Our city's street-cleaning department sweeps park paths and side roads by hand at night and early in the morning. We are tendering for an autonomous street sweeper, a small machine with no driver that works among walkers and parked cars.

1. We and our partner towns will take 150 machines a year. It should be a middle-priced machine. The maker is a sheet-metal and welding shop; this volume will not pay for large mould tools.
2. It must sweep at least 1.1 m wide in one pass, up to the foot of the kerb, and take leaves, grit, drinks cans and half-litre bottles.
3. It must carry 60 kg of litter and drop it on our flat depot slab by itself, within 90 seconds, ready to leave again.
4. It must reach 8 km/h and work for 6 hours on one charge. Our chargers are 48 V.
5. Dust must not trouble passers-by, and nothing may need refilling within the 6 hours. The depot has garden-hose taps.
6. With the load space shut it may be 2.0 m long, 1.4 m wide and 1.6 m high, and weigh 400 kg empty. It must turn round on a path 3.2 m wide.
7. Fully loaded, it must climb 10% ramps up to 50 m long, and hold there without power.
8. Functions that protect people must reach PL d of ISO 13849-1. A bystander must be able to stop it by hand.
9. Touching a kerb or post while sweeping must not send it to the workshop.
10. It lives outdoors in rain and full sun, at 0 to 40 °C.
11. One person with hand tools must be able to renew whatever picks up the litter and whatever catches the dust without lifting off the main cover.
12. When dead, it must roll freely onto a trailer by winch. Our hooks are 18 mm thick.

# The design

**What the route asks**

I budget 320 kg empty. With 60 kg of litter and 22 kg of water that makes 402 kg. A 10% ramp then pulls back with 402 × 9.81 × 0.0995 = 392 N, and rolling resistance at 2% adds 79 N. The hardest knocks come when a wheel or brush meets a kerb: the drive pushes on, and at 2.2 m/s the machine's own motion adds 402 × 2.2² / 2 = 973 J.

**Sweeping, not sucking**

Suction alone could lift cans. A mouth of 0.4 × 0.1 m at 30 m/s moves 1.2 m³/s, and at 3 kPa that is 3.6 kW, which would drain a 4.8 kWh battery in 80 minutes. So two 450 mm side brushes feed litter inward, and a 300 mm roller throws it over its own top into the hopper. A 200 W fan only has to draw off the dust.

The roller motor gives 800 W at 3,000 rpm. A 72:20 toothed belt brings that to 833 rpm and about 8.7 N m, with bristle tips at 13 m/s. The mouth is 115 mm high, closed by a slit rubber flap that litter pushes aside. Above the roller the shroud stands about 70 mm off the bristles at its closest slope, enough for a can. In front the gap is only 30 mm, so there the bristles must bend.

**Three wheels for a narrow path**

Four wheels would stand better in bends. But with 40° of steering on a 900 mm wheelbase, the outer brush draws a circle of about 4.0 m. One front wheel that steers ±70° brings this to about 2.8 m. The turning centre then lies between the rear wheels, so the inner one rolls backward, and the rear axle needs a differential. The price is tipping in bends, so speed falls with steering angle, down to 0.6 m/s at full lock.

**Traction and steering**

A bought 1,200 W transaxle gives 42 N m at each wheel, 110 at peak. On 360 mm tyres that is 467 N continuous and 1,222 N peak, against 471 N on the ramp. Its spring brake holds 200 N m, or 1,111 N, without power.

The front wheel trails its pivot by 40 mm. If it carries 150 kg, turning it at rest takes 1,470 N × 0.7 × 0.04 m = 41 N m. The servo gives 55 through its 25:1 gearbox and a 4:1 gear pair. Against a kerb, the full 1,222 N and the wheel load put about 295 N m on the kingpin by its lower bearing. On the 29.4 mm neck that is about 120 MPa, a third of S355's yield. But the blow at speed and the sharp shoulder under that bearing come on top: the shoulder needs a radius, and both must be worked out before release.

**Brushes that give way**

Each side brush hangs on an arm that a small screw actuator lifts. The lifting pin sits in a slot, so the brush rides on the road by its own weight. An upright pivot lets it swing in by 29°, which draws the disc in by 55 mm, and a spring returns it. The disc lies 24 mm inboard of that pivot, so even a push from ahead turns it inward. The roller arms float in a slot too, and travel 98 mm: 55 up for transport and 43 down for contact and wear.

**A door that is also the floor**

A pull-out bin would need someone to lift 60 kg. A tipping hopper would have to carry the filter and tank above it. Instead, the hopper's rear wall and floor are one door that swings up by 102°, and the litter drops out.

Two 2,000 N actuators work on 115 mm cranks. Shut, their lever is 57 mm and they give 228 N m. Open, it is 81 mm and 324 N m. If all the litter stuck to the open door, it would ask 60 × 9.81 × 0.42 = 248 N m, plus about 32 for the door. The stroke is 177 mm at 9 mm/s, so opening takes 20 s.

**Dust, water and charge**

The fan draws through a filter of about 1 m² (19 pleats) over the hopper. Sloping louvres shield it from thrown litter, and a vibration motor shakes it clean. Two mist nozzles use 0.06 L/min, or 21.6 L in 6 hours; the tank holds 22.5 and fills through a garden-hose coupling. The battery stores 48 V × 100 Ah = 4,800 Wh, and sweeping takes 760 W on average.

**Stopping for people**

A lidar on a mast looks over the roof. A safety radar looks ahead through the nose, and a hollow rubber edge covers the front guard. These last two, the stop button and the wheel speed go to a PL d safety relay that cuts the drives and drops the brake. Above 0.2 m/s the radar field must be clear. On the ramp the brake can slow the machine at (1,111 − 392) / 402 = 1.8 m/s², which takes 1.4 m from 2.2 m/s plus reaction time, if the wet tyres grip. With some 250 kg on the rear wheels at rest, and less in braking, that asks a grip of well over 0.45, so a wet braking test must set the speed downhill. The field is 3 m long.

**Steel inside, plastic outside**

At 150 a year, laser-cut and folded S235 needs no tools of its own. Two 4 mm side plates, 572 mm apart, are at once chassis, roller chamber and hopper walls. Square tube, 30 × 30 × 2, carries the hood and electrics. The kingpin, the front axle and the brush hubs are turned.

The hood and turret are rotomoulded HDPE, since their moulds are cheap for the size. HDPE grows in the sun, so only the hood's middle screws locate it and the others slide. The lower skins are vacuum-formed ASA, which stands sun unpainted; the service door and tail panel are painted ABS. Only the small camera pods are injection moulded.

**Leads across moving joints**

The roller motor's cable hangs free for 235 mm, so its arms only bend it. The tail door's lead crosses the hinge axis in a 150 mm loop between two clips.

**Putting it together and looking after it**

The chassis is welded whole, reamed and coated. The filter and its shaker go in next, while the tail door's opening is still free. Steering, axle, roller, tail door and side brushes follow, then electrics, hood and lower skins.

For a new roller, the left lower skin comes off, and four hand knobs free the roller's end plate. For the filter, the tail panel comes off; a hatch and four knobs then release it rearward. Side brushes hang on three M8 bolts each.

**Check against the brief**

1. Price: not costed; parts and welding hours at 150 a year have to be added up.
2. Width: 2 × (386 + 225) = 1,222 mm over the bristle tips. The brushes lean 2° forward, so they sweep 1.1 m only once the front bristles bend by 2.5 mm. This, cans, bottles and the kerb foot: to be tested.
3. Load: the door can lift 60 kg, but the hopper holds only about 70 L below the lip over which litter enters. Wet grit reaches 60 kg; leaves fill it first. I must ask the towns how many litres of leaves they need between emptyings, as a larger hopper means a larger machine. Emptying takes about 50 s by calculation, plus a short move forward off the heap before the door can close: to be tested.
4. Speed: just missed, as 118 rpm gives 8.0 km/h on the full 360 mm and a loaded tyre flattens; the transaxle must turn a few rpm faster. Six hours: to be tested. On paper a new battery just does it, with 4,560 of 4,800 Wh; at 80% capacity, from age or cold, it is 5 hours. For age and cold together it must grow to 150 Ah (4,560 / 0.8 / 0.8 = 7,125 Wh), which adds some 19 kg on the ramp and takes room under the hood. That leaves only 1% spare, so the 760 W must be measured before the size is fixed.
5. Dust: to be tested. Water: missed by about ten minutes, since the level switch stops the pump with some 1.5 L left, after 5.8 hours. The pump must rest for 10 s in every minute, which brings the six hours down to 18 L of the 21 above the switch; the dust test must show that this is mist enough.
6. Size: met, about 1.74 × 1.22 × 1.43 m, and a 2.8 m turning circle. Opening the door takes the length to 2.1 m. Mass: 320 kg estimated, 339 with the larger battery, to be weighed.
7. Ramp: met for 50 m; with the larger battery, 421 kg ask 411 + 83 = 494 N, 6% over the continuous rating, but even at 1 m/s for only 50 s. Longer climbs are to be tested. Holding: met, 1,111 N against 411. Braking there falls to (1,111 − 411) / 421 = 1.66 m/s², so the stop from 2.2 m/s takes 1.5 m plus reaction time.
8. PL d: not shown; each function, the tail door's sensing edges included, has to be calculated from sensor to brake or door actuator, then tested. Radar and edge look only ahead, so reverse is held to 0.2 m/s. The edge reaches 462 mm from the middle and the brushes 611, so a touch beside it stops the machine only by stalling a brush. Safety edges must also cover the tail and, above kerb height, the front of both brushes; how they clear the door has to be worked out, and a post that presses one will stop the machine until someone resets it. These edges stop it in time only at 0.2 m/s, but the radar sees 55° to each side and loses a leg up to 0.5 m before a brush meets it (0.61 / tan 55°, plus the 0.07 m by which the radar stands ahead of the spindles). So the relay must keep to 0.2 m/s for 3 s after the field clears. Stopping by hand: met only from behind, as the one stop button is at the tail. Each side needs one too.
9. Knocks: glancing ones swing the brush in; square ones are to be tested. Full thrust on the guard's tip would bend it, so the guard needs a stronger tube or stays nearer its tips.
10. Weather: to be tested.
11. Service: met for the roller. The side brushes' bolts are reached from below, with about 100 mm under the front of the lifted bristles, and the filter's two front knobs lie about 330 mm inside the opening: both to be tested.
12. Recovery: a hand lever frees the brake, and 22 mm eyes front and rear take the hook. The winch line's way past the guard or under the tail door, and how freely the geared front wheel follows, are to be tested.

**Tail and brushes still unguarded**

The model that follows doesn't yet have the added edges and stop buttons, the relay's 3 s at low speed, the stronger guard, the kingpin's radius, the larger battery, the faster transaxle or the pump's rests. The first five hold up its release; the other three must be in before delivery.

design.py (build123d, millimetres) builds the pieces and their assembly, and ends with product, the parts list, where each made piece names the folder of its shop programs. Part 1 of 7:

FILE: design.py
"""Autonomous street sweeper. Origin on the floor under the rear axle, x to the rear, the left side at -y."""

from functools import cache
from math import acos, asin, atan2, cos, degrees, hypot, pi, radians, sin, sqrt, tan

from build123d import *


# ---------------------------------------------------------------- hood, turret and lower body
HOOD_WALL = 5
HOOD_Y, HOOD_Z = 446, 572  # flat side, underside
HOOD_EDGE = 19  # edge radius that the powder fills
RIDGE_Y, RIDGE_FOOT_Y, ROOF_Y, EAVE_Y, SHOULDER_Y = 125, 185, 265, 345, 417
TAIL_X, LOBE_Z = 446, 500
# Lines across the nose: (x, z) in the middle, (x, y, z) at the corner, (x, z) on the side; blend
NOSE_LINES = [((-1062, HOOD_Z), (-962, 438, HOOD_Z), (-886, 610), HOOD_EDGE), ((-1060, 720), (-956, 436, 710), (-882, 705), 60), ((-1032, 830), (-932, 424, 812), (-866, 775), 40),
              ((-1002, 890), (-910, 412, 866), (-848, 806), 18), ((-970, 908), (-890, 404, 896), (-834, 824), 18), ((-1016, 974), (-890, 400, 936), (-814, 845), 26)]
# Lines across the roof: x, heights of the middle, of the flat, of the shoulder and of the side crease, ridge; blend
ROOF_LINES = [(-780, 1106, 1072, 992, 884, 0, 90), (-620, 1152, 1130, 1050, 944, 0, 80), (-480, 1168, 1153, 1072, 965, 0, 66), (-130, 1168, 1153, 1072, 965, 0, 90),
              (80, 1151, 1126, 1046, 940, 12, 100), (270, 1133, 1092, 1014, 906, 30, 80)]
# Lines across the tail: (x, z) on the ridge, at its foot, at the flat and at the eave, (x, y, z) at the corner, (x, z) on the side; blend
TAIL_LINES = [((499, 1105), (TAIL_X, 1058), (TAIL_X, 1046), (TAIL_X, 1014), (420, SHOULDER_Y, 980), (368, 884), 27),
              ((TAIL_X, 1062), (TAIL_X, 1012), (TAIL_X, 1000), (TAIL_X, 968), (430, 426, 935), (376, 858), 12),
              ((TAIL_X, 850), (TAIL_X, 850), (TAIL_X, 850), (TAIL_X, 850), (436, 438, 840), (386, 800), 40),
              ((TAIL_X, 668), (TAIL_X, 668), (TAIL_X, 668), (TAIL_X, 668), (422, 442, 668), (386, 668), 14),
              ((430, LOBE_Z), (430, LOBE_Z), (430, LOBE_Z), (430, LOBE_Z), (418, 444, LOBE_Z), (392, 532), 24)]
# Lines across the underside: (x, z), and (x, z) on the side; blend
UNDER_LINES = [((350, LOBE_Z), (364, 532), 22), ((316, HOOD_Z), (326, 606), 18), ((200, HOOD_Z), (200, 600), 30), ((-780, HOOD_Z), (-780, 600), 30)]
WINDOW_X, WINDOW_Y, NOTCH_Z = -935, 383, 672  # notch over the tail door
HOOD_SCREWS_X, HOOD_SCREW_Y = (-660, -290, 220), 405
HOOD_SLEEVE, HOOD_PLAY = (6.4, 8, 30.3), (3.5, 0.1, 3.5)  # the middle screws locate the hood; at the others it slides 3 mm in 35 K
CHEVRON_X, CHEVRON_W, CHEVRON_Z, CHEVRON_DEEP, CHEVRON_FLANK, CHEVRON_LEAN = (-110, 64), 70, 725, 4, 11, 37
FINGER_NOTCH = (-160, 584, 60, 20)  # x, z, length, height
DOOR_X1, DOOR_Z0, DOOR_GAP, DOOR_T, DOOR_STOP_Z, DOOR_OPEN = -206, 576, 4, 4, 585, 178.8  # folds back to the corner lamp
DOOR = [(DOOR_X1, DOOR_Z0, 6), (DOOR_X1, 968, 6), (-560, 968, 700), (-868, 828, 215), (-878, DOOR_Z0, 6)]
DOOR_RECESS, DOOR_RECESS_DEEP = (-493, 711, 470, 147), 5  # x, z, length, height
LOCK_AT = (-652, 859)
DOOR_SEAL_Z, DOOR_SEAL_LIP, DOOR_SEAL_SQUEEZE = (-13, -1), 8, 1.5  # from the door's face; its 5.5 mm edge fills the gap of 4
HINGE_X, HINGE_Y, HINGE_Z, HINGE_D, HINGE_PIN, HINGE_FIXED, HINGE_MOVING, HINGE_T = -202.5, -453, (628, 830), 12, 6, 55, 33, 3
SIDE_SENSOR_AT, POD_AT, FRONT_LAMP_AT, FRONT_CAMERA_Z = (-451, 1022), (-312, 1021), (-850, 907), 740
POD_L, POD_H, POD_PROUD, POD_RIDGE_L, POD_SCREWS, POD_WALL = 168, 80, 30, 112, 70, 3
SENSOR_HOLE, GASKET_T, LAMP_STUD, LAMP_STUDS = 18, 2, 8, 80
LAMP_PINS, LAMP_PIN, POD_HOLE = (-22, 22), 4, 12  # the pins keep a front lamp from turning
FOAM_T, FOAM_GAP = 2, 1.4  # tape under turret and visor, and the gap that their inserts leave it
TURRET_X, TURRET_WALL, TURRET_EDGE = -316, 4, 8
TURRET_L, TURRET_FOOT_Y, TURRET_TOP_Y, TURRET_FOOT, TURRET_TOP, TURRET_BEVEL = 174, 260, 182, 1152, 1318, (42, 32)
PEDESTAL, PEDESTAL_TOP, ROOF_R, ROOF_TOP = 152, 1354, 2341, 1167.9
TURRET_WINDOW, TURRET_SCREWS, TURRET_TAPE, LIDAR_HOLE = (112, 240), (70, 300), (140, 340), 93
VISOR_Z, VISOR_HALF, VISOR_T = (1176, 1306), (202, 142), 3
PANEL = [(300, 686, 32), (300, 1000, 42), (96, 1002, 16), (78, 1048, 20)]
PANEL_T, PANEL_PROUD, FIELD_Y, FIELD_Z, FIELD_W, FIELD_H = 2.8, 20, 167, 819, 202, 206
RIB_Z, RIB_H, RIB_W, RIB_PROUD, NICHE_Z, NICHE = 816, 224, 76, 11, 976, 68
PANEL_SCREWS = [(s * 245, z) for s in (-1, 1) for z in (758, 880)]
PANEL_OPENING = (853, 460, 306, 12)  # z, width, height, radius; the filter passes through it
TAIL_SENSORS_Z, TAIL_LAMP_Y, TAIL_LAMP_Z, TAIL_LAMP_L, TAIL_LAMP_H, BRAKE_LAMP_Z = (734, 809, 884), 178, 954, 212, 32, 1026.5
BRAKE_LAMP, LAMP_RECESS, LAMP_RECESS_SLOPE = (110, 12, 3), 2.5, 30
STOP_AT, ISOLATOR_AT, BUTTONS_Y, BUTTON_Z = (108, 863), (180, 843), (100, 137, 174, 211), 768
CONTROL_HOLE, KEY_NOTCH = 22.5, (3.2, 13)  # IEC 60947-5-1: 22.3 +0.4, and the notch for what is turned
GRILLE_Y, GRILLE_W, GRILLE_PITCH, GRILLE_SLOT, GRILLE_LEAN, GRILLE_COUNT = -158, 140, 8, 3, 14, 18
AMBER_AT, AMBER_D, AMBER_H, AMBER_BASE = (372, 552), 65, 25, 6
SIDE_T, SIDE_Y, SIDE_DEEP, SIDE_TOP, SIDE_SILL, SEAM_X, SEAM_GAP = 3.9, 448, 20, 569, 117, -897, 4
SLOT_Z0, SLOT_Z1, SLOT_DEEP = 384, 444, 13
SLOT_Z = (SLOT_Z0 + SLOT_Z1) / 2
SIDE_SCREWS = [(-853, 483), (289, 407)]
TOP_STUDS, LOW_STUDS = [(-560, 528), (-100, 528)], [(-676, 160), (-206, 150)]  # ball studs behind each lower side
STUD_Y, STUD_HOLE, STUD_GLUE, STUD_STAY = 424, 12, 0.15, 22  # face of their tabs and stays, socket's hole, glue line, stay's leg to the stud
AXLE_Z, TYRE_D, TYRE_W, TYRE_Y = 180, 360, 86, 434
ARCH_R, FLARE, TAIL_TUCK = 196, 8, 44
NOSE_T, NOSE_Z0, NOSE_SLOT_X, NOSE_SCREWS_Y = 3.5, 212, -1106, (-245, -50, 50, 245)
# Lines across the bumper: (x, z) in the middle, x at 125 and 330 from it, (x, y, z) at the corner, (x, z) on the side; blend
NOSE_BANDS = [((-1136, 150), (-1126, -1052), (-982, 436, 146), (-760, 136), 25), ((-1146, 372), (-1136, -1060), (-986, 441, 372), (-760, 366), 9),
              ((NOSE_SLOT_X, 386), (NOSE_SLOT_X, -1030), (-962, 427, 391), (-600, 398), 8), ((NOSE_SLOT_X, 440), (NOSE_SLOT_X, -1030), (-962, 427, 436), (-600, 430), 8),
              ((-1146, 452), (-1136, -1060), (-986, 441, 454), (-760, 460), 9), ((-1142, 558), (-1132, -1056), (-984, 440, 564), (-760, 556), 22)]
NOSE_ARCH = [(SEAM_X + 15, 358), (-1015, 358, 90), (-1060, 285, 110), (-1068, 190)]
NOSE_SENSOR_Y, CORNER_SENSOR = 372, (34, 28, 22)  # width, height and depth of the sensor in each corner of the nose's slot
AHEAD_Y, AHEAD_Z = (-200, 0, 200), 300  # range sensors that watch the lane
NOSE_FIXTURE = (-1035, 120)  # two holes in the shelf that hold the nose while it is trimmed


# ---------------------------------------------------------------- chassis
PLATE_Y, PLATE_T, SHEET_T, DECK_T, TOP_T, TUBE, TUBE_WALL, WELD_GAP = 286, 4, 2, 4, 3, 30, 2, 0.1
OUTER_Y, INSIDE_W = PLATE_Y + PLATE_T, 2 * (PLATE_Y - WELD_GAP)
FRONT_X, REAR_X, PLATE_Z, DECK_Z, TOP_Z, BAR_Z = -700, 428, 70, 538, 687, 387
BULKHEAD_X, DECK_TOP, HOPPER_TOP = FRONT_X - PLATE_T, DECK_Z + DECK_T, TOP_Z + TOP_T
TOP_X, DECK_X, DECK_Y, DECK_NOSE = (-205, 392), (-880, -310), 420, (-1005, 160)
PLATE = [(FRONT_X, PLATE_Z), (-140, PLATE_Z, 20), (-105, 110, 20), (36, 110, 3), (36, 60, 23), (84, 60, 23), (84, 128, 6), (REAR_X, 166, 60), (REAR_X, 425, 8), (412, 445, 8), (412, 505, 8), (TOP_X[1], 525, 8),
         (TOP_X[1], TOP_Z), (TOP_X[0], TOP_Z), (-305, DECK_Z), (FRONT_X, DECK_Z)]
MOUTH_Z = 115  # a can or a bottle passes under the shroud
TOW_EYE, TOW_EYES = 22, {"front": (-1056, 222), "rear": (60, 84)}  # for a winch or lashing hook, in both webs and both side plates
SHROUD = [(-600, MOUTH_Z), (-600, 290, 2), (-495, 372, 2), (-380, 400, 2), (-187, TOP_Z - 1.2)]
TUNNEL = [(-233, PLATE_Z), (-233, 400, 2), (-150, 440, 2), (90, 255, 2), (90, 100)]
HOPPER_BACK = [(405, BAR_Z + TUBE + WELD_GAP), (405, 500, 2), (383, 522, 2), (383, TOP_Z - WELD_GAP)]
WEB_Y, WEB_X, WEB_Z, LEG_X, LEG_Z, WEB_TONGUE = 126, -1082, 345, -1030, 164, -1091.9
GUSSET_Z, GUSSET_HOLE, DECK_BAR_X = 270, ((-480, 460), 90), -330
LINER_X, LINER_Z, LINER_WAY, LINER_HOLE = 300, 450, -256, 40  # rear edge and hem of the wheel arches' liners, and their cable way
HEAD_PLATES_Z, HEAD_PLATE_T, GEAR_GUARD_X = (360, 440), 6, -996
DOUBLER, DOUBLER_T = ((180, 193), 150, 70), 8  # stiffens each side plate behind the tail actuator
PLATE_PLUGS = [(385, 338), (408, 338), (408, 275)]  # holes for the welding jig, plugged
CLINCH, RIVET_HOLE, RIVET_HEAD = {5: 6.4, 6: 8.7}, 7, 1  # holes of self-clinching nuts; blind rivet nut M5
SILL_X, SILL_L, OUTRIGGERS_X, POST_Y, POST_TOP = -880, 1176, (-186, 265), 365, 1030
POST_X = OUTRIGGERS_X[0]
LIDAR_D, LIDAR_H, LIDAR_Z, LIDAR_SCREWS, LIDAR_PLATE = 88, 90, 1344, 48, (84, 6)
DISPLAY_Z, DISPLAY_SCREWS = 1241, (90, 40)
BRACKET_W = 40
CABLE_HOLE, AXLE_HOLE, DECK_WAYS, AXLE_WAY = 50, 30, [(x, s * y) for x, y in ((-385, 200), (-780, 250)) for s in (-1, 1)], (-170, 340)
GUARD_X, GUARD_Y, GUARD_Z, GUARD_R, GUARD_ANGLE, GUARD_END, GUARD_W = -1181, 290, 183, 131, 42, 15, 20
EDGE_DEEP, EDGE_END, EDGE_WALL = 60, 50, 4  # the hollow rubber safety edge is the guard's front and its two ends
EDGE_LEAD_Y, EDGE_LEAD_HOLE = -110, 8  # the safety edge's lead passes through the guard
STAY_T, STAY_BOLTS = 6, [(-1068, GUARD_Z), (-1044, GUARD_Z)]
RADAR, RADAR_Z = (120, 76, 40), 494  # width, height and depth of the safety radar, which looks through the nose

# ---------------------------------------------------------------- pivots and actuators
BOSS_D, BOSS_H, BOSS_SPIGOT = 40, 8, 28
PIVOT_D, PIVOT_L, SLEEVE_D, SLEEVE_BORE, SLEEVE_L = 16, 40, 30, 18, 36.5  # ISO 7379 shoulder screw, flanged bushes 16 x 18 x 12
PIN_D, PIN_L, EYE_W, MOTOR_OFFSET = 12, 40, 29, 40  # ISO 7379 shoulder screw
PIN_SEAT, FLOAT_SLOT = 10, 12.3  # a fixed pin's shoulder sits so deep in a reamed bore; width of the slots in which the brushes float
EYE_ROOM = PIN_L - PIN_SEAT
ANCHOR_L, ANCHOR_H, ANCHOR_W, ANCHOR_NOSE, ANCHOR_BOLTS = 80, 30, 35, 15, (26, 52)
FIT_SHANK, FIT_L, FIT_THREAD = 9, 60, 16.5  # DIN 609 fit bolt M8, in reamed holes
LONG_STROKE, SHORT_STROKE, DEAD_LENGTH = 185, 100, 105
LONG_CLOSED, SHORT_CLOSED = LONG_STROKE + DEAD_LENGTH, SHORT_STROKE + DEAD_LENGTH  # eye to eye
LINK_Y = OUTER_Y + ANCHOR_W  # outer face of cranks and roller arms

# ---------------------------------------------------------------- rear axle
AXLE_TUBE, AXLE_FLANGE, AXLE_BOLTS = 60, (170, 120, 12), (140, 90)
FLANGE_Y, WHEEL_SHIM = PLATE_Y - SHEET_T, 1  # shims, chosen to suit the welded frame and fork, fill the room that the axles go in by
HUB_Y, HUB_D, HUB_PILOT, WHEEL_PCD, RIM_D, RIM_T = 397, 140, 78, 112, 185, 6  # six M10 on 112
RELEASE_Z, RELEASE_SCREWS = 765, 44  # the lever that frees the brake, on the left post behind the service door

# ---------------------------------------------------------------- steering
STEER_X, STEER_RANGE, FRONT_AXLE, FRONT_D, FRONT_W = -900, 70, (-860, 125), 250, 60
FORK_Y, FORK_T, CROWN_Z, CROWN_T, CROWN_X = 38, 8, 262, 10, (-936, -834)
HEAD_D, HEAD_BORE, HEAD_Z = 76, 56, (300, 497)
CONE_BORE, CONE_W, CUP_D, CUP_W, CONE_PAIR, CONE_Z = 30, 16, 62, 14, 17.25, (310, 500)  # bearings 30206
SEAL_BORE, SEAL_W = 40, 7  # shaft seal 40 x 62 x 7
SPACER, CONE_SHIM = (31, 38), 0.5  # tube and shim between the cones: the shim is chosen for 0 to 0.05 of end play
MODULE, GEAR_TEETH, PINION_TEETH, BACKLASH, GEAR_W, GEAR_HUB, GEAR_BORE = 2, 80, 20, 0.1, 20, 6, 25
GEAR_TOP, SERVO_X = CONE_Z[1] + GEAR_HUB + GEAR_W, STEER_X + MODULE * (GEAR_TEETH + PINION_TEETH) / 2
SERVO_PLATE_T, SERVO_PILOT, SERVO_PCD, SERVO_PLATE_SCREWS, ANGLE_SCREWS = 6, 50, 70, ((-877, 0), 214, 184), 40
SHAFT_D, SHAFT_KEY, SHAFT_L = 20, (6, 12.8), 21.5  # DIN 6885: key width, keyway's reach from the axis
GEAR_KEY, MOTOR_KEY, GEAR_KEY_Z = (8, 15.8), (5, 9.3), GEAR_TOP - 14  # DIN 6885
END_THREAD = 26  # depth of the M10 holes in shaft ends

# ---------------------------------------------------------------- roller
ROLLER_AT, ROLLER_D, ROLLER_Y, CORE_D, CORE_BORE, ROLLER_PIVOT, ROLLER_OPENING = (-420, 150), 300, 276, 90, 70, (-655, 250), 320
ROLLER_DROP, ROLLER_LIFT, ROLLER_FLOAT = -11, 13, 30  # 43 mm down for the ground stripe and for wear, 55 mm up; the slot lets it rise 37 mm off its actuator
ARM_T, HOUSING_D, HOUSING_W, HOUSING_PCD, BEARING_D, BEARING_W, BEARING_BORE, BEARING_LIP = 8, 84, 23.6, 68, 52, 20.6, 25, 44  # double-row bearings 3205
ARM_Y, DRIVE_Y, PLUG_L, DOG_D, DOG_Y = LINK_Y - ARM_T, LINK_Y + ARM_T, 24, 10, 265  # inner face of the idler arm; outer face of the drive arm and the idler plate
IDLER_DOWELS, IDLER_KNOB, DOWEL_D = ((-614, 272), (-570, 333)), (-592, 302), 10
TIE_AT, TIE_W, TIE_H, TIE_BOLTS, TIE_WINDOW = (-635, 345), 25, 50, 26, ((-637, 343), 86, 72)
BELT_PITCH, BELT_W, BELT_Y, BELT_CENTRES, BELT_ANGLE, PULLEY_TEETH, BELT_PLD, BELT_BACK = 5, 25, 356, 332.4, 117, (72, 20), 0.57, 1.17  # HTD 5M, 900 long
MOTOR_D, MOTOR_L, MOTOR_PCD, MOTOR_SHAFT = 100, 140, 75, 14
MOTOR_BOW_X, MOTOR_BOW_Z = (-425, -376), 434  # the lowest run of the slack bow in the roller motor's cable
BELT_GUARD_R, BELT_GUARD_H, BELT_GUARD_T, BELT_POSTS = (69, 52), 60, 2, (110, 230)
HORN_AT, ROLLER_ANCHOR = (-637, 440), (-400, 490)
BALANCE_AT, BALANCE_D, BALANCE_WIRE = (-405, 225), 20, 2  # its spring bears 13 of the arms' 32 N m, so that the roller floats on 80 N
SKIRT_X, SKIRT_L, SKIRT_Z, SKIRT_T, STRIP_H, STRIP_T, STRIP_Z, STRIP_HOLES = -424, 570, (3, 105), 4, 30, 3, 90, (-248, -80, 80, 248)
SKIRT_SET, SKIRT_NOTCH = 7, (90, 87)  # a worn skirt is let down in its slots; width and floor of the notch for the roller's hub
FLAP_Z, FLAP_T, FLAP_FINGERS, FLAP_SLIT, FLAP_SCREWS_Z = 12, 1.5, 19, 2, MOUTH_Z + STRIP_H / 2  # litter pushes its 4 g fingers aside
COVER_SCREWS = [(-612, 150), (-420, 326), (-246, 215)]

# ---------------------------------------------------------------- side brushes, drawn level and tilted as a whole
BRUSH_X, BRUSH_Y, BRUSH_PIVOT, BRUSH_TILT = -970, 410, (-735, 222), 2  # y is that of the arm and the swing's axis
BRUSH_INSET = 24  # the brush lies inboard of that axis, so that a push from ahead swings it in
BRUSH_DROP, BRUSH_LIFT, BRUSH_FLOAT = -6, 12, 16  # 74 mm at the disc; the slot lets it rise 49 mm off its actuator
BRUSH_D, BRISTLE_Z, DISC_D, DISC_T, DISC_PCD = 450, (16.2, 126), 230, 14, 68
FOOT_X, FOOT_W, FOOT_Z, FOOT_T, FOOT_BOLTS = (-1058, -790), 120, 172, 5, ((-834, 0), 56, 76)
GEARBOX_X, GEARBOX_W, GEARBOX_H, GEARBOX_BOLTS = (-1018, -881), 108, 51, 76
CARRIER_X, CARRIER_H, CARRIER_T = (-877, -788), 81, 4
BRUSH_HORN, BRUSH_ANCHOR, LUG_T, BRACKET_T = (-812, 286), (-812, 510), 10, 6
BRACKET_Y, BRACKET_STEM = BRUSH_Y - PIVOT_L / 2 - BOSS_H - BRACKET_T, 22
WING_RIB_Z, WING_RIB_DEEP, WING_RIB_WAIST = 180, (30, 44), (120, 220)  # in the middle and at the ends
SWING_X, STOP_HEAD, SPRING_X, SPRING_EYE, SPRING_D, SPRING_WIRE = -852, 13, -760, 34, 18, 2.8  # the brush swings in round a kerb or post, and a spring brings it back
NOZZLE_AT = (-1056, 256)

# ---------------------------------------------------------------- tail door, drawn shut and swung up as a whole
GATE_PIVOT, GATE_OPEN, GATE_EYE, GATE_ANCHOR = (350, 552), 102, (352, 437), (209, 177)  # the actuators have 6.7 mm of stroke left when it is shut
GATE_X, GATE_TOP, GATE_Y, CHEEK_T, CRANK_T = 438, 415, 312, 3, 10
GATE_TIP, GATE_SLOPE, GATE_R, RIB_X, RIB_DEEP = (100, 122), 6.2, 68, 280, 41
CHEEK = [(GATE_X, GATE_TOP), (407, GATE_TOP), (402, 243, 70), (343, 190, 70), (98, 123), (98, 96), (RIB_X + 6, 97, 10), (408, 160, 60), (GATE_X, 214, 60)]
CRANK_BOLTS = [(422, 374 - 77 * k) for k in range(3)]
HOME_SWITCH_AT, HOME_SCREWS = (366, 225), 42  # its head stands 2.7 off the edge of the shut door's cheek
SEAL, SEAL_Z = (15, 12), 110  # sponge bulb, squeezed to 8 all round the shut door; the strip in its foot switches only at 6
GATE_EDGE = (24, 10, 8)  # sensing edge on the door's top: how far down it reaches, how thick it is, how far it stands over
CLIP_BORE, CLIP_W, CLIP_T, CLIP_LINER, CLIP_LINER_W, CLIP_REACH, CLIP_END, CLIP_LEGS = 4, 12, 0.8, 1.5, 14.4, 11, 17, 1.8  # rubber-lined M5 P-clips hold both ends of the door lead's loop
CLIP_Z = CLIP_T + CLIP_LINER + CLIP_BORE / 2
CLIP_RADIUS, CLIP_LEAN, CLIP_THREAD, CLIP_PITCH = 55, 20, 5, 0.8  # the right crank's clip points at the pivot's axis
CLIP_POST_H, CLIP_POST_AF, CLIP_POST_STUD, CLIP_POST_DEPTH = 30, 8, 8, 10  # lifts that clip, so that the loop clears the pivot screw's head
STUB_HOLE_AT = 30  # from the side plate; the frame's clip is screwed on here

# ---------------------------------------------------------------- battery, tank, filter and electrics
PACK_W, PACK_H, BATTERY_X, TANK_X, STRAP_W, STRAP_FOOT, STRAPS_APART = 480, 250, (-736, -476), (-156, 54), 30, 262, 120
PACK_PLAY, CHOCK_PAD, PAD_T, PAD_SQUEEZE = 4, 6, 20, 7  # room to each chock, which its foam fills; the straps' foam still presses on a tank that is 3 mm off its height
TANK_WALL, TANK_EDGE, FILLER_D, FILLER_Y, PICKUP_Y, LEVEL_Y, CHOCK_D, CHOCK_L = 4, 30, 50, -150, -60, 150, 12, 80
FILTER_X, FILTER_L, FILTER_W, FILTER_H, FILTER_RIM, FILTER_PLAY, LID_T = 220, 290, 440, 125, 20, 4, 3
FILTER_Z, FILTER_DROP = HOPPER_TOP + 20, 8  # four knobs let it down off its seat; it then slides out rearward through its hatch
LID_Z, FRAME_Z = FILTER_Z + FILTER_H, FILTER_Z - LID_T
FILTER_POSTS, FILTER_POST_D, BUFFER_D, BUFFER_H, BUFFER_SQUEEZE, SHAKER_BAR = (220, 484), 16, 32, 20, 1.5, 12
FRAME_W, FILTER_POST_L = FILTER_POSTS[1] + 44, FILTER_H + 2 * LID_T + BUFFER_H
FILTER_BOX_X, FILTER_BOX_Y = (FILTER_X - FILTER_L / 2 - FILTER_PLAY, FILTER_X + FILTER_L / 2 + FILTER_PLAY), FRAME_W / 2 + FILTER_PLAY  # inside
FRAME_WINDOW = (FILTER_L - 2 * FILTER_RIM - 2 * SHAKER_BAR) / 3
LOUVRE_L, LOUVRE_ANGLE = 65, 45  # each shades its window from all that the roller throws
HATCH_Z, HATCH_W, HATCH_H, HATCH_KNOB_Y, HATCH_GAP, HATCH_RIB = (HOPPER_TOP + LID_Z + LID_T) / 2, 528, 146, 250, 2, 16  # its 3 mm gasket is squeezed to the gap
HATCH_WINDOW = ((0, FILTER_Z - FILTER_DROP + FILTER_H / 2), FILTER_W + 8, FILTER_H + 5)
BLOWER_AT, BLOWER_INLET, BLOWER_PCD, BLOWER_REACH = (220, -50), 130, 270, 190  # its outlet faces the grille
SHAKER_AT, SHAKER_WAY, PUMP_AT, SOCKET_AT, SOCKET_H, HOOD_PLUG_H, UNIT_SCREWS = (220, 236), (292, 248), (-400, 0), (280, 166), 50, 70, 90
HOOD_THREAD, PANEL_THREAD, SOCKET_W, SOCKET_NECK = 44, 32, 64, 20  # the two circular sockets, and their junction box
PANEL_SOCKET_AT, PANEL_PLUG_H, PANEL_LOOP = (-14, 30), 50, (350, 305, 985)  # x and z on the box's right face; the tail panel's leads reach it by a slack loop
POWER_AT, POWER_BODY, POWER_PLUG_H, POWER_POLES = (280, 100), (64, 36, 40), 50, 16  # the isolator's two leads unplug here
ISOLATOR_BLOCK, ISOLATOR_BACK, ISOLATOR_STUDS = (56, 56, 40), 8, 30  # its contacts, behind the tail panel
COUPLING_AT, STRAINER_AT = (-410, -362), (-560, -366)  # the tank is filled and drained here, behind the service door
RACK_X, RACK_T, RACK_Z, RACK_SCREWS_Z = POST_X + TUBE / 2 + RIVET_HEAD, 4, (705, 1025), (730, 1000)
RACK_CREST = (200, 1148)  # half width and top of the panel's raised middle
# Units on the electrics panel: (width, height, depth), places (y, z)
UNITS = {"computer": ((180, 100, 60), [(-230, 965)]), "modem": ((100, 80, 30), [(-130, 1106)]), "hub": ((100, 80, 40), [(0, 1106)]), "relay": ((100, 80, 50), [(130, 1106)]),
         "large driver": ((170, 84, 55), [(85, 757), (-115, 757)]),
         "small driver": ((90, 70, 35), [(y, 858) for y in (-40, 80, 200, -160)]), "converter": ((70, 70, 32), [(-280, 858), (-280, 757)]), "contactor": ((56, 64, 62), [(245, 757)]), "fuse": ((36, 84, 36), [(305, 858), (318, 757)])}
UNIT_EAR, RACK_WAY, RACK_WAY_D = 13, (305, 960), 66
BOARD_AT, BOARD_L, BOARD_W, BOARD_T, STANDOFF = (120, 962), 240, 88, 1.6, 8
BOARD_HOLES = [(x, y) for x in (-79, 0, 79) for y in (-39, 39)]
HEADERS, HEADER_BASE, HEADER_SHROUD, BOARD_PLUG_H = {"power": (-102, 0), "signal": (102, 0)}, (32, 77, 18), (24, 63, 20), 26  # sealed 35-way headers
HEADER_PITCH, HEADER_HOLE, HEADER_SPACER = 4, 1.75, 5.4
HEADER_SCREWS = [(x, y + dy) for x, y in HEADERS.values() for dy in (-32, 32)]  # through panel, spacer and board into each header, so that no plug loads the board
BOX, BOX_FLANGE, BOX_SCREWS, BOX_T, BOX_GAP = (254, 102), (292, 124), (274, 90), 2, 2  # the board's cover; its 3 mm gasket is squeezed to the gap
BOX_H = STANDOFF + BOARD_T + HEADER_BASE[2] + BOX_GAP
CAM_L, CAM_T, LOCK_D, LOCK_FLATS, LOCK_L = 108, 4, 19, 16, 16

# ---------------------------------------------------------------- sketching aids
LOW = (Align.CENTER, Align.CENTER, Align.MIN)
HIGH = (Align.CENTER, Align.CENTER, Align.MAX)
SIDES = (-1, 1)


def side_plane(y):
    """The plane at y, with x and z as the sketch's axes; its normal points to -y."""
    return Plane.XZ.offset(-y)


def polar(centre, radius, angle):
    return (centre[0] + radius * cos(radians(angle)), centre[1] + radius * sin(radians(angle)))


def contour(corners, closed=True):
    """Lines through corners (x, y) or (x, y, radius)."""
    points, legs = [Vector(c[0], c[1]) for c in corners], []
    for k, (c, p) in enumerate(zip(corners, points)):
        if len(c) < 3 or not c[2]:
            legs.append((p, None, p))
            continue
        u, v = (points[k - 1] - p).normalized(), (points[(k + 1) % len(points)] - p).normalized()
        half = acos(u.dot(v)) / 2
        legs.append((p + u * c[2] / tan(half), p + (u + v).normalized() * c[2] * (1 / sin(half) - 1), p + v * c[2] / tan(half)))
    edges = []
    for k, (a, m, b) in enumerate(legs):
        if m is not None:
            edges.append(Edge.make_three_point_arc(a, m, b))
        after = legs[(k + 1) % len(legs)][0]
        if (closed or k < len(legs) - 1) and (after - b).length > 1e-6:
            edges.append(Edge.make_line(b, after))
    return Wire(edges)


def shape(corners):
    """The face inside contour(corners)."""
    face = Face(contour(corners))
    return face if face.normal_at().Z > 0 else -face


def beside(corners, by, closed=True):
    """The same corners moved to the left of their run, with concentric radii."""
    points, out = [Vector(c[0], c[1]) for c in corners], []
    for k, (c, p) in enumerate(zip(corners, points)):
        u, v = (p - points[k - 1]).normalized(), (points[(k + 1) % len(points)] - p).normalized()
        if not closed:
            u, v = (v if k == 0 else u), (u if k == len(points) - 1 else v)
        q = p + Vector(-u.Y - v.Y, u.X + v.X) * by / (1 + u.dot(v))
        out.append((q.X, q.Y, c[2] - by * (1 if u.cross(v).Z > 0 else -1) if len(c) > 2 and c[2] else 0))
    return out


def strip(corners, t):
    """Section of a folded sheet that lies to the left of its run; radii are inside bend radii."""
    points = [Vector(c[0], c[1]) for c in corners]
    run = [(*c[:2], c[2] + t * ((points[k] - points[k - 1]).cross(points[k + 1] - points[k]).Z > 0)) if len(c) > 2 else c for k, c in enumerate(corners)]
    return shape(run + beside(run, t, closed=False)[::-1])


def blend(before, corner, after, setback, share):
    """Start, corner and end of the arc that rounds a corner; it takes no more than the given shares of the two legs."""
    u, v = before - corner, after - corner
    back = min(setback, share[0] * u.length, share[1] * v.length)
    return [corner + u.normalized() * back, corner, corner + v.normalized() * back]


def arc_weight(start, corner, end):
    return sqrt((1 - (start - corner).normalized().dot((end - corner).normalized())) / 2)


def styled(cage, wall):
    """A symmetric solid with two flat sides, from a cage whose edges are all blended; with wall, the room inside it.
    The cage is a closed row of lines (points from the middle to the right side, their blends across, the blend along the row)."""
    lines = []
    for points, across, _ in cage:
        p = [Vector(x, -y, z) for x, y, z in points[:0:-1]] + [Vector(q) for q in points]
        backs = [0, *across[:0:-1], *across, 0]
        share = lambda k, other: 0.96 * backs[k] / (backs[k] + backs[other])
        lines.append([p[0], *(q for k in range(1, len(p) - 1) for q in blend(*p[k - 1:k + 2], backs[k], (share(k, k - 1), share(k, k + 1)))), p[-1]])
    backs = [c[2] for c in cage]
    share = lambda k, other: 0.94 * backs[k] / (backs[k] + backs[other % len(cage)])
    net = [[q for k in range(len(p)) for q in blend(p[k - 1], p[k], p[(k + 1) % len(p)], backs[k], (share(k, k - 1), share(k, k + 1)))] for p in zip(*lines)]
    last, n = len(net) - 1, len(net[0])
    weights = [[(arc_weight(*ring[k - 1:k + 2]) if k % 3 == 1 else 1) * (arc_weight(*(r[k] for r in net[j - 1:j + 2])) if j % 3 == 2 else 1) for k in range(n)] for j, ring in enumerate(net)]

    def inward(j, k):
        p = net[j][k]
        normals = [((net[j][(k + a) % n] - p) * a).cross((net[j + b][k] - p) * b).normalized() for a in SIDES for b in SIDES if 0 <= j + b <= last]
        mean = sum(normals, Vector()) / len(normals)
        q = p - mean * wall / mean.dot(mean)
        return q if 0 < j < last else Vector(q.X, p.Y - wall * (1 if j else -1), q.Z)

    net = [[inward(j, k) for k in range(n)] for j in range(last + 1)]
    along = [span for k in range(0, n, 3) for span in ((k, k + 1, k + 2), (k + 2, (k + 3) % n))]
    across = [(0, 1)] + [span for j in range(1, last, 3) for span in ((j, j + 1, j + 2), (j + 2, j + 3))]
    faces = [Face.make_bezier_surface([[net[j][k] for k in ks] for j in js], [[weights[j][k] for k in ks] for j in js]) for js in across for ks in along]
    faces += [Face(Wire([Edge.make_bezier(*(net[j][k] for k in ks), weights=[weights[j][k] for k in ks]) for ks in along])) for j in (0, last)]
    return Solid(Shell(faces)).fix()


def ramp(value, start, end):
    """0 before start, 1 after end, and a smooth step between."""
    t = min(1, max(0, (value - start) / (end - start)))
    return t * t * (3 - 2 * t)


def bores(diameter, points):
    """Round holes in the sketch that is open."""
    with Locations(*points):
        Circle(diameter / 2, mode=Mode.SUBTRACT)


def grid(centre, dx, dy):
    return [(centre[0] + a * dx / 2, centre[1] + b * dy / 2) for a in SIDES for b in SIDES]


def ring_of(centre, radius, count, start=0):
    return [polar(centre, radius, start + 360 * k / count) for k in range(count)]


def mirrored(half):
    """A symmetric outline from its right half, listed upward."""
    return half + [(-c[0], *c[1:]) for c in half[::-1]]


def drafted(corners, z0, z1, shrink):
    """A solid whose outline at z0 shrinks to z1."""
    return Solid.make_loft([Pos(0, 0, z0) * contour(corners), Pos(0, 0, z1) * contour(beside(corners, shrink))], ruled=True)


def faceted(lower, upper):
    """A solid with flat faces between two rings of points."""
    rings = [lower, upper] + [[lower[k - 1], lower[k], upper[k], upper[k - 1]] for k in range(len(lower))]
    return Solid(Shell([Face(Wire.make_polygon(ring)) for ring in rings])).fix()


def frame_of(centre, width, height, radius):
    return [(centre[0] + a * width / 2, centre[1] + b * height / 2, radius) for a, b in ((1, -1), (1, 1), (-1, 1), (-1, -1))]


def level(part, z):
    """The edges of a part that lie at height z."""
    return [e for e in part.edges() if abs(e.bounding_box().min.Z - z) < 0.01 and abs(e.bounding_box().max.Z - z) < 0.01]


def seat(body, start, way, x_dir=(1, 0, 0)):
    """The tangent plane where a ray first meets a skin."""
    point, normal = min(body.find_intersection_points(Axis(start, way)), key=lambda hit: (hit[0] - Vector(start)).length)
    normal = normal if normal.dot(Vector(way)) < 0 else -normal
    return Plane(point, x_dir=Vector(x_dir) - normal * normal.dot(Vector(x_dir)), z_dir=normal)


def steps(z, *rounds, bore=False, edge=0.5):
    """Corners (radius, z) along a row of (diameter, length) from z upward, with sharp edges broken and shallow reliefs run out."""
    corners, sign = [], -1 if bore else 1
    for k, (d, length) in enumerate(rounds):
        sharp = [not 0 <= n < len(rounds) or sign * (d - rounds[n][0]) > 2 * edge for n in (k - 1, k + 1)]
        runout = [2 * (0 <= n < len(rounds) and 0 < sign * (rounds[n][0] - d) < 2 * edge) for n in (k - 1, k + 1)]
        corners += [(d / 2 - sign * edge, z), (d / 2, z + edge)] if sharp[0] and edge else [(d / 2, z + runout[0])]
        z += length
        corners += [(d / 2, z - edge), (d / 2 - sign * edge, z)] if sharp[1] and edge else [(d / 2, z - runout[1])]
    return corners


def half_section(outside, bore=None):
    """What is revolved about z: the face between two runs of corners, or between one and the axis."""
    return Plane.XZ * shape(outside + (bore[::-1] if bore else [(0, outside[-1][1]), (0, outside[0][1])]))


def hull_of(*discs):
    """The face inside a belt round discs ((x, y), radius), listed anticlockwise."""
    ways = [atan2(q[1] - p[1], q[0] - p[0]) - acos((r - s) / hypot(q[0] - p[0], q[1] - p[1])) for (p, r), (q, s) in zip(discs, discs[1:] + discs[:1])]
    edges = []
    for k, (p, r) in enumerate(discs):
        a, b = degrees(ways[k - 1]), degrees(ways[k])
        q, s = discs[(k + 1) % len(discs)]
        edges += [Edge.make_three_point_arc(polar(p, r, a), polar(p, r, a + (b - a) % 360 / 2), polar(p, r, b)), Edge.make_line(polar(p, r, b), polar(q, s, b))]
    return Face(Wire(edges))


def swung(point, pivot, angle):
    """A point (x, z) turned about a pivot, anticlockwise as seen from the left."""
    return polar(pivot, hypot(point[0] - pivot[0], point[1] - pivot[1]), degrees(atan2(point[1] - pivot[1], point[0] - pivot[0])) + angle)


def keyed(d, key):
    """A bore with its keyway, or a shaft with its key, toward +x."""
    with BuildSketch() as section:
        Circle(d / 2)
        Rectangle(key[1], key[0], align=(Align.MIN, Align.CENTER))
    return section.sketch


def involute_gear(teeth):
    """20 degree involute teeth, the first on +x."""
    pitch, alpha = MODULE * teeth / 2, radians(20)
    base, root, tip = pitch * cos(alpha), pitch - 1.25 * MODULE, pitch + MODULE
    half = lambda r: degrees((pi * MODULE / 2 - BACKLASH) / (2 * pitch) + tan(alpha) - alpha - tan(acos(min(1, base / r))) + acos(min(1, base / r)))
    start, edges = max(base, root), []
    for k in range(teeth):
        at = lambda r, s, n=k: polar((0, 0), r, 360 * n / teeth + s * half(r))
        for s in SIDES:
            edges += [Edge.make_three_point_arc(at(start, s), at((start + tip) / 2, s), at(tip, s))] + ([Edge.make_line(at(root, s), at(start, s))] if root < base else [])
        edges += [Edge.make_three_point_arc(at(tip, -1), at(tip, 0), at(tip, 1)), Edge.make_line(at(root, 1), at(root, -1, k + 1))]
    return Face(Wire(edges))

# ---------------------------------------------------------------- hood
def hood_cage():
    """Lines from the hood's middle to its right side, in turn over nose, roof, tail and underside, each with its blends across and along."""
    across, cage = (0, RIDGE_Y, RIDGE_FOOT_Y, ROOF_Y, EAVE_Y), []
    for (x, z), corner, side, along in NOSE_LINES:
        bow = [(x + (corner[0] - x) * (y / corner[1]) ** 2, y, z + (corner[2] - z) * (y / corner[1]) ** 2) for y in across]
        cage.append(([*bow, corner, (side[0], HOOD_Y, side[1])], (60, 30, 30, 40, 36, 56), along))
    for x, top, flat, shoulder, crease, ridge, along in ROOF_LINES:
        crown = [(x, y, top - ridge * (y > RIDGE_Y) - (top - ridge - flat) * (y / ROOF_Y) ** 2) for y in across[:4]]
        eave = flat + (shoulder - flat) * (EAVE_Y - ROOF_Y) / (SHOULDER_Y - ROOF_Y)
        cage.append(([*crown, (x, EAVE_Y, eave), (x, SHOULDER_Y, shoulder), (x, HOOD_Y, crease)], (60, 22, 22, 24, 30, HOOD_EDGE), along))
    for *face, corner, side, along in TAIL_LINES:
        cage.append(([*((x, y, z) for y, (x, z) in zip(across, face[:1] + face)), corner, (side[0], HOOD_Y, side[1])], (60, 36, 22, 24, 30, 36), along))
    for (x, z), side, along in UNDER_LINES:
        cage.append(([*((x, y, z) for y in across), (x, HOOD_Y - 1, z), (side[0], HOOD_Y, side[1])], (60, 22, 22, 24, 30, HOOD_EDGE), along))
    return cage


@cache
def hood_body(wall):
    return styled(hood_cage(), wall)


def chevron(x, side, wall):
    """The shallow band that is sunk into the hood's side."""
    lean = tan(radians(CHEVRON_LEAN))
    front = [(x + 325 * lean, CHEVRON_Z + 325), (x, CHEVRON_Z), (x + 185 * lean, CHEVRON_Z - 185)]
    floor = beside(front + [(u + CHEVRON_W, z) for u, z in front[::-1]], -wall * tan(atan2(CHEVRON_DEEP, CHEVRON_FLANK) / 2))
    y = HOOD_Y - CHEVRON_DEEP - wall
    return Solid.make_loft([side_plane(side * y) * contour(floor), side_plane(side * (y + 1.5 * CHEVRON_DEEP)) * contour(beside(floor, -1.5 * CHEVRON_FLANK))], ruled=True)


@cache
def hood_form(wall):
    return hood_body(wall).cut(*(chevron(x, s, wall) for x in CHEVRON_X for s in SIDES))


@cache
def hood_seat(at, side):
    return seat(hood_body(0), (at[0], side * 600, at[1]), (0, -side, 0), (-side, 0, 0))


@cache
def front_camera_seat():
    return seat(hood_body(0), (-1300, 0, FRONT_CAMERA_Z), (1, 0, 0), (0, -1, 0))


def door_opening():
    edge = beside(DOOR, -DOOR_GAP)
    return [(DOOR_X1 + 2 * DOOR_GAP, DOOR_STOP_Z, 6), (DOOR_X1 + 2 * DOOR_GAP, *edge[1][1:]), *edge[2:4], (edge[4][0], DOOR_STOP_Z, 6)]


def finger_notch():
    return frame_of(FINGER_NOTCH[:2], *FINGER_NOTCH[2:], 6)


def hood_window():
    return frame_of(((WINDOW_X + 560) / 2, 0), 560 - WINDOW_X, 2 * WINDOW_Y, 110)


def make_hood():
    with BuildPart() as hood:
        add(hood_form(0))
        add(hood_form(HOOD_WALL), mode=Mode.SUBTRACT)
        with BuildSketch(Plane.XY.offset(LOBE_Z - 1)):
            add(shape(hood_window()))
        extrude(amount=HOOD_Z - LOBE_Z + 2 * HOOD_WALL, mode=Mode.SUBTRACT)
        with BuildSketch(Plane.YZ.offset(TAIL_X + 5)):  # notch over the tail door, opening behind the tail panel
            add(shape(frame_of((0, NOTCH_Z - 100), 2 * WINDOW_Y, 200, 12)))
            add(shape(frame_of((0, PANEL_OPENING[0]), *PANEL_OPENING[1:])))
        extrude(amount=-60, mode=Mode.SUBTRACT)
        with BuildSketch(side_plane(-HOOD_Y - 1)):  # service door
            add(shape(door_opening()))
        extrude(amount=-25, mode=Mode.SUBTRACT)
        with BuildSketch(side_plane(-HOOD_Y - 1)):  # the door's stop
            add(shape([(door_opening()[0][0], HOOD_Z - 10), (door_opening()[0][0], DOOR_STOP_Z + 6), (door_opening()[4][0], DOOR_STOP_Z + 6), (door_opening()[4][0], HOOD_Z - 10)]))
        extrude(amount=-(1.2 + DOOR_T), mode=Mode.SUBTRACT)
        with BuildSketch(side_plane(-HOOD_Y - 1)):  # finger notch
            add(shape(finger_notch()))
        extrude(amount=-19, mode=Mode.SUBTRACT)
        with BuildSketch(Plane.XY.offset(TURRET_FOOT)):  # way for the mast
            add(shape(frame_of((TURRET_X, 0), *TURRET_WINDOW, 12)))
        extrude(amount=30, mode=Mode.SUBTRACT)
        add([Solid.make_cylinder(d / 2, 4 * HOOD_WALL, plane.offset(-2 * HOOD_WALL)) for plane, d in hood_holes()], mode=Mode.SUBTRACT)
    return hood.part


def hood_holes():
    """Each drilled hole as the plane of its mouth and its diameter."""
    holes = [(front_camera_seat(), SENSOR_HOLE)]
    for s in SIDES:
        holes += [(hood_seat(SIDE_SENSOR_AT, s), SENSOR_HOLE), (hood_seat(FRONT_LAMP_AT, s), SENSOR_HOLE), (hood_seat(AMBER_AT, s), SENSOR_HOLE), (hood_seat(POD_AT, s), POD_HOLE)]
        lamp = hood_seat(FRONT_LAMP_AT, s)
        holes += [(Plane(seat(hood_body(0), lamp.from_local_coords((u, 0, 5)), -lamp.z_dir).origin, z_dir=lamp.z_dir), LAMP_PIN + 0.5) for u in LAMP_PINS]
        holes += [(hood_seat(POD_AT, s).shift_origin(hood_seat(POD_AT, s).from_local_coords((a * POD_SCREWS / 2, 0))), 4.5) for a in SIDES]
        holes += [(Plane((x, s * HOOD_SCREW_Y, HOOD_Z), z_dir=(0, 0, -1)), 7) for x in HOOD_SCREWS_X]
    holes += [(plane, 6.6) for plane in turret_seats()]
    return holes + [(Plane((TAIL_X, y, z), z_dir=(1, 0, 0)), 6) for y, z in PANEL_SCREWS] + [(Plane((TAIL_X, 0, BRAKE_LAMP_Z), z_dir=(1, 0, 0)), 12)]


# ---------------------------------------------------------------- turret, pods, service door, tail panel
def turret_seats():
    """Where the turret's four screws come through the roof."""
    return [Plane((x, y, ROOF_TOP - y * y / (2 * ROOF_R)), x_dir=(1, 0, 0), z_dir=(0, y / ROOF_R, 1)) for x, y in grid((TURRET_X, 0), *TURRET_SCREWS)]

@cache
def turret_body(wall):
    lean = (TURRET_FOOT_Y - TURRET_TOP_Y) / (TURRET_TOP - TURRET_FOOT)

    def ring(z):
        x, y = TURRET_L / 2 - wall, TURRET_FOOT_Y - lean * (z - TURRET_FOOT) - wall * hypot(1, lean)
        a, b = (v * (1 - wall / 55) for v in TURRET_BEVEL)
        return [(TURRET_X + u, v, z) for u, v in mirrored([(x - a, -y), (x, b - y), (x, y - b), (x - a, y)])]

    with BuildPart() as body:
        add(faceted(ring(TURRET_FOOT - 20), ring(TURRET_TOP - wall)))
        with Locations(Location((TURRET_X, 0, ROOF_TOP - ROOF_R), (0, 90, 0))):
            Cylinder(ROOF_R + FOAM_GAP + wall, 2 * TURRET_L, mode=Mode.SUBTRACT, rotation=(0, 0, 90))
        fillet(body.edges(), TURRET_EDGE - wall)
        with BuildSketch(Plane.XY.offset(TURRET_TOP - 20)):
            with Locations((TURRET_X, 0)):
                RectangleRounded(PEDESTAL - 2 * wall, PEDESTAL - 2 * wall, 52 - wall)
        extrude(amount=PEDESTAL_TOP - wall - TURRET_TOP + 20)
        fillet(level(body.part, PEDESTAL_TOP - wall), TURRET_EDGE - wall)
        fillet([e for e in level(body.part, TURRET_TOP - wall) if max(abs(e.center().X - TURRET_X), abs(e.center().Y)) < PEDESTAL / 2 + 1], 1.5 + wall)
    return body.part


def visor_outline():
    return mirrored([(VISOR_HALF[0], VISOR_Z[0], 4), (VISOR_HALF[1], VISOR_Z[1], 4)])


def visor_screws():
    return [c[:2] for c in beside(visor_outline(), 8)]


def visor_opening():
    return [(*c[:2], 8) for c in beside(visor_outline(), 18)]


def make_turret():
    with BuildPart() as turret:
        add(turret_body(0))
        add(turret_body(TURRET_WALL), mode=Mode.SUBTRACT)
        with BuildSketch(Plane.XY.offset(TURRET_FOOT)):
            add(shape(frame_of((TURRET_X, 0), *TURRET_WINDOW, 12)))
        extrude(amount=30, mode=Mode.SUBTRACT)
        with Locations((TURRET_X, 0, PEDESTAL_TOP)):
            Cylinder(LIDAR_HOLE / 2, 20, mode=Mode.SUBTRACT)
        with BuildSketch(Plane.YZ.offset(TURRET_X + TURRET_L / 2)):  # display window
            add(shape(visor_opening()))
        extrude(amount=-TURRET_WALL - 1, mode=Mode.SUBTRACT)
        with Locations(*(Location((TURRET_X + TURRET_L / 2, y, z), (0, 90, 0)) for y, z in visor_screws())):
            Cylinder(2, 3 * TURRET_WALL, mode=Mode.SUBTRACT)
        with Locations(*turret_seats()):
            Cylinder(3.5, 4 * TURRET_WALL, mode=Mode.SUBTRACT)
    return turret.part


def make_visor():
    with BuildPart() as visor:
        with BuildSketch():
            add(shape(visor_outline()))
            bores(3.4, visor_screws())
        extrude(amount=VISOR_T)
    return visor.part


POD_CAMERA = Plane((0, -26.5, POD_PROUD / 2), x_dir=(1, 0, 0), z_dir=(0, -POD_PROUD, 27))


def pod_body(wall):
    """A four-sided wedge; with wall, the room under it."""
    ridge = 27 + 5 - POD_H / 2
    runs = ((POD_L - POD_RIDGE_L) / 2, 27, POD_H / 2 - ridge - 5)  # of the ends, the lower face and the upper face

    def ring(z):
        end, lower, upper = (run * z / POD_PROUD + wall * hypot(1, run / POD_PROUD) for run in runs)
        return [(POD_L / 2 - end, lower - POD_H / 2, z), (POD_L / 2 - end, POD_H / 2 - upper, z), (end - POD_L / 2, POD_H / 2 - upper, z), (end - POD_L / 2, lower - POD_H / 2, z)]

    with BuildPart() as body:
        add(faceted(ring(0), ring(POD_PROUD - wall)))
        fillet([e for e in body.edges() if e.center().Z > 1], 4 - wall)
    return body.part


def pod_moulding():
    with BuildPart() as room:
        add(pod_body(POD_WALL))
        with GridLocations(POD_SCREWS, 0, 2, 1):  # screw bosses
            Cone(3.7, 4.05, POD_PROUD, align=LOW, mode=Mode.SUBTRACT)
            Cone(1.75, 1.4, POD_PROUD, align=LOW)
        add(pod_body(POD_WALL), mode=Mode.INTERSECT)
    return pod_body(0) - room.part


def make_pod():
    with BuildPart() as pod:
        add(pod_moulding())
        with Locations(POD_CAMERA):
            Cylinder(5, 4 * POD_WALL, mode=Mode.SUBTRACT)
    return pod.part


def door_body(wall):
    """Own z points out of the door."""
    x, z, length, height = DOOR_RECESS
    with BuildPart() as body:
        with BuildSketch(Plane.XY.offset(-wall)):
            add(shape(frame_of((-540, 772), 780, 490, 0)))
        extrude(amount=wall - 30)
        flank = 1.8 * DOOR_RECESS_DEEP
        floor = beside(frame_of((x, z), length - 2 * flank, height - 2 * flank, 16), -wall * 0.26)
        add(drafted(floor, -DOOR_RECESS_DEEP - wall, DOOR_RECESS_DEEP - wall, -2 * flank), mode=Mode.SUBTRACT)
        fillet(level(body.part, -DOOR_RECESS_DEEP - wall), 3 + wall)
        fillet([e for e in level(body.part, -wall) if abs(e.center().Y - z) < height and abs(e.center().X - x) < length * 0.6], 8 - wall)
    return body.part


def lock_hole():
    """The cam lock's double-D, 19 x 16."""
    with BuildSketch() as hole:
        with Locations(LOCK_AT):
            Circle(LOCK_D / 2 + 0.15)
            Rectangle(LOCK_FLATS + 0.3, 2 * LOCK_D, mode=Mode.INTERSECT)
        fillet(vertices(), 1.6)
    return hole.sketch


def make_service_door():
    with BuildPart() as door:
        with BuildSketch(Plane.XY.offset(1)):
            add(shape(DOOR))
            add(lock_hole(), mode=Mode.SUBTRACT)
        extrude(amount=-20)
        add(door_body(0), mode=Mode.INTERSECT)
        add(door_body(DOOR_T), mode=Mode.SUBTRACT)
    return door.part


def panel_body(wall):
    """Own x and y are the product's y and z; own z points to the rear from the hood's tail."""
    top, floor = PANEL_PROUD - wall, PANEL_T - wall
    with BuildPart() as body:
        add(drafted(beside(mirrored(PANEL), wall - 8 / 6), -8, top, (top + 8) / 6))
        fillet(level(body.part, top), 6 - wall)
        sunk = [frame_of((s * FIELD_Y, FIELD_Z), FIELD_W - 18, FIELD_H - 18, 18) for s in SIDES] + [frame_of((0, NICHE_Z), NICHE - 14, NICHE - 18, 12)]
        for corners in sunk:
            add(drafted(beside(corners, -wall * 0.6), floor, top + 1, (floor - top - 1) * 0.53), mode=Mode.SUBTRACT)
        add(drafted(beside(frame_of((0, RIB_Z), RIB_W + 2, RIB_H + 2, 26), wall * 0.41), top - 1, top + RIB_PROUD, RIB_PROUD + 1))
        fillet(level(body.part, top + RIB_PROUD), 6 - wall)
        fillet(level(body.part, floor), 3 + wall)
        face = max((f for f in body.faces().filter_by(Plane.XY) if abs(f.center().Z - top) < 0.01), key=lambda f: f.area)
        foot = min(face.inner_wires(), key=lambda w: (w.bounding_box().center() - Vector(0, RIB_Z, top)).length)
        fillet([e for w in face.inner_wires() if not w.is_same(foot) for e in w.edges()], 6 - wall)
        fillet([e for e in level(body.part, top) if abs(e.center().X) < RIB_W and abs(e.center().Y - RIB_Z) < RIB_H / 2 + 1 and abs(e.center().X) < RIB_W / 2 + 1], 2 + wall)
        slope, seat_z = radians(LAMP_RECESS_SLOPE), top - LAMP_RECESS
        recess = beside(frame_of((0, BRAKE_LAMP_Z), BRAKE_LAMP[0] + 12, BRAKE_LAMP[1] + 1, 5), -wall * tan(slope / 2))
        add(drafted(recess, seat_z, top + 0.5, (seat_z - top - 0.5) / tan(slope)), mode=Mode.SUBTRACT)
        fillet(level(body.part, seat_z), 1 + wall)
        fillet([e for e in level(body.part, top) if abs(e.center().X) < BRAKE_LAMP[0] / 2 + 12 and abs(e.center().Y - BRAKE_LAMP_Z) < BRAKE_LAMP[1]], 3.5 - wall)
    return body.part


def grille_slots():
    """The two ends of each slot."""
    rise = GRILLE_W / 2 * tan(radians(GRILLE_LEAN))
    heights = [FIELD_Z + (k - (GRILLE_COUNT - 1) / 2) * GRILLE_PITCH for k in range(GRILLE_COUNT)]
    return [((GRILLE_Y - GRILLE_W / 2, z + rise), (GRILLE_Y + GRILLE_W / 2, z - rise)) for z in heights]


def lamp_studs():
    return [(s * TAIL_LAMP_Y + a * LAMP_STUDS / 2, TAIL_LAMP_Z) for s in SIDES for a in SIDES] + [(0, BRAKE_LAMP_Z)]


def panel_holes():
    return ([(SENSOR_HOLE, (0, z)) for z in (*TAIL_SENSORS_Z, NICHE_Z)] + [(CONTROL_HOLE, at) for at in (STOP_AT, ISOLATOR_AT, *((y, BUTTON_Z) for y in BUTTONS_Y))] + [(6, at) for at in PANEL_SCREWS]
            + [(LAMP_STUD, at) for at in lamp_studs()])


def make_tail_panel():
    with BuildPart() as panel:
        add(panel_body(0))
        split(bisect_by=Plane.XY)
        add(panel_body(PANEL_T), mode=Mode.SUBTRACT)
        with BuildSketch(Plane.XY.offset(-1)):
            for a, b in grille_slots():
                with Locations((GRILLE_Y, (a[1] + b[1]) / 2)):
                    SlotCenterToCenter(GRILLE_W / cos(radians(GRILLE_LEAN)), GRILLE_SLOT, rotation=-GRILLE_LEAN)
            for d, at in panel_holes():
                with Locations(at):
                    Circle(d / 2)
            with Locations(STOP_AT, ISOLATOR_AT):
                SlotOverall(KEY_NOTCH[1], KEY_NOTCH[0], rotation=90, align=(Align.MIN, Align.CENTER))
        extrude(amount=PANEL_PROUD + RIB_PROUD + 2, mode=Mode.SUBTRACT)
    return panel.part


# ---------------------------------------------------------------- lower body
def flank(x, z):
    """Half the lower body's width: a sunk field between the top band, the sill and the two arches' flares."""
    rear = ramp(x, -800, -600)
    field = ramp(z, SLOT_Z1 + 13 + 62 * rear, SLOT_Z1 - 13 + 26 * rear)
    field *= ramp(hypot(max(x + 800, 0), max(z - 262, 0)) - (SLOT_Z0 - 275), 0, 26 + 60 * ramp(x, -780, -620))
    field *= 1 - ramp(z, 272, 200) * ramp(x, 60, -60)
    arch = ramp(hypot(x, max(z - AXLE_Z, 0)), ARCH_R + 84, ARCH_R + 14)
    y = SIDE_Y - (SLOT_DEEP + (SIDE_DEEP - SLOT_DEEP) * rear) * field
    y += (SIDE_Y + FLARE - y) * arch
    return y - TAIL_TUCK * (max(x - 305, 0) / 120) ** 2 * ramp(z, 560, 460) - 6 * (min(max(z - SIDE_TOP + 18, 0), 26) / 18) ** 2


@cache
def flank_body(wall):
    """The right side's skin as a solid; with wall, the room behind it."""
    sections, heights = [], range(SIDE_SILL - 12, SIDE_TOP + 9, 8)
    for x in range(SEAM_X - 13, 450, 17):
        inset = lambda z: wall * sqrt(1 + (flank(x + 2, z) - flank(x - 2, z)) ** 2 / 16 + (flank(x, z + 2) - flank(x, z - 2)) ** 2 / 16)
        skin = Edge.make_spline([Vector(x, flank(x, z) - inset(z), z) for z in heights], parameters=list(heights))
        sections.append(Wire([skin, *Wire.make_polygon([skin @ 1, (x, 350, heights[-1]), (x, 350, heights[0]), skin @ 0], close=False).edges()]))
    return Solid.make_loft(sections)


def side_outline():
    arch = [(-ARCH_R, SIDE_SILL, 8), (-ARCH_R, AXLE_Z + ARCH_R, ARCH_R), (ARCH_R, AXLE_Z + ARCH_R, ARCH_R - 0.5), (ARCH_R, AXLE_Z - 1, 0)]
    tail = [(262, 206, 40), (424, 376, 20), (424, 440, 8), (398, 462, 14), (398, LOBE_Z - 5, 4), (344, LOBE_Z - 5, 26), (309, SIDE_TOP, 8)]
    return [(SEAM_X, SIDE_TOP, 3), (SEAM_X, 358, 3), (-800, 358, 130), (-700, 262, 150), (-692, SIDE_SILL, 8)] + arch + tail


def make_right_side():
    with BuildPart() as side:
        with BuildSketch(side_plane(360)):
            add(shape(side_outline()))
            bores(9, SIDE_SCREWS)
        extrude(amount=-110)
        add(flank_body(0), mode=Mode.INTERSECT)
        add(flank_body(SIDE_T), mode=Mode.SUBTRACT)
    return side.part


def make_left_side():
    with BuildPart() as side:
        add(make_right_side())
        mirror(about=Plane.XZ, mode=Mode.REPLACE)
    return side.part


@cache
def nose_body(wall):
    cage, y_side = [], SIDE_Y + 10
    for (x, z), (x1, x2), corner, side, along in NOSE_BANDS:
        cage.append(([(x, 0, z), (x1, 125, z), (x2, 330, (z + corner[2]) / 2), corner, (side[0], y_side, side[1])], (60, 60 if x1 != x else 30, 70, 62), along))
    for z, z_side in ((SIDE_TOP + 20, 570), (100, 124)):
        cage.append(([(-450, 0, z), (-450, 125, z), (-450, 330, z), (-450, y_side - 2, z), (-470, y_side, z_side)], (60, 60, 70, 16), 12))
    return styled(cage, wall)


@cache
def nose_seat(y, z=SLOT_Z):
    return seat(nose_body(0), (-1300, y, z), (1, 0, 0), (0, -1, 0))


def nose_sensors():
    return [nose_seat(s * NOSE_SENSOR_Y) for s in SIDES] + [nose_seat(y, AHEAD_Z) for y in AHEAD_Y]


def nose_holes():
    """Each drilled hole as the plane of its mouth and its diameter."""
    return [(plane, SENSOR_HOLE) for plane in nose_sensors()] + [(nose_seat(y), 6.6) for y in NOSE_SCREWS_Y]
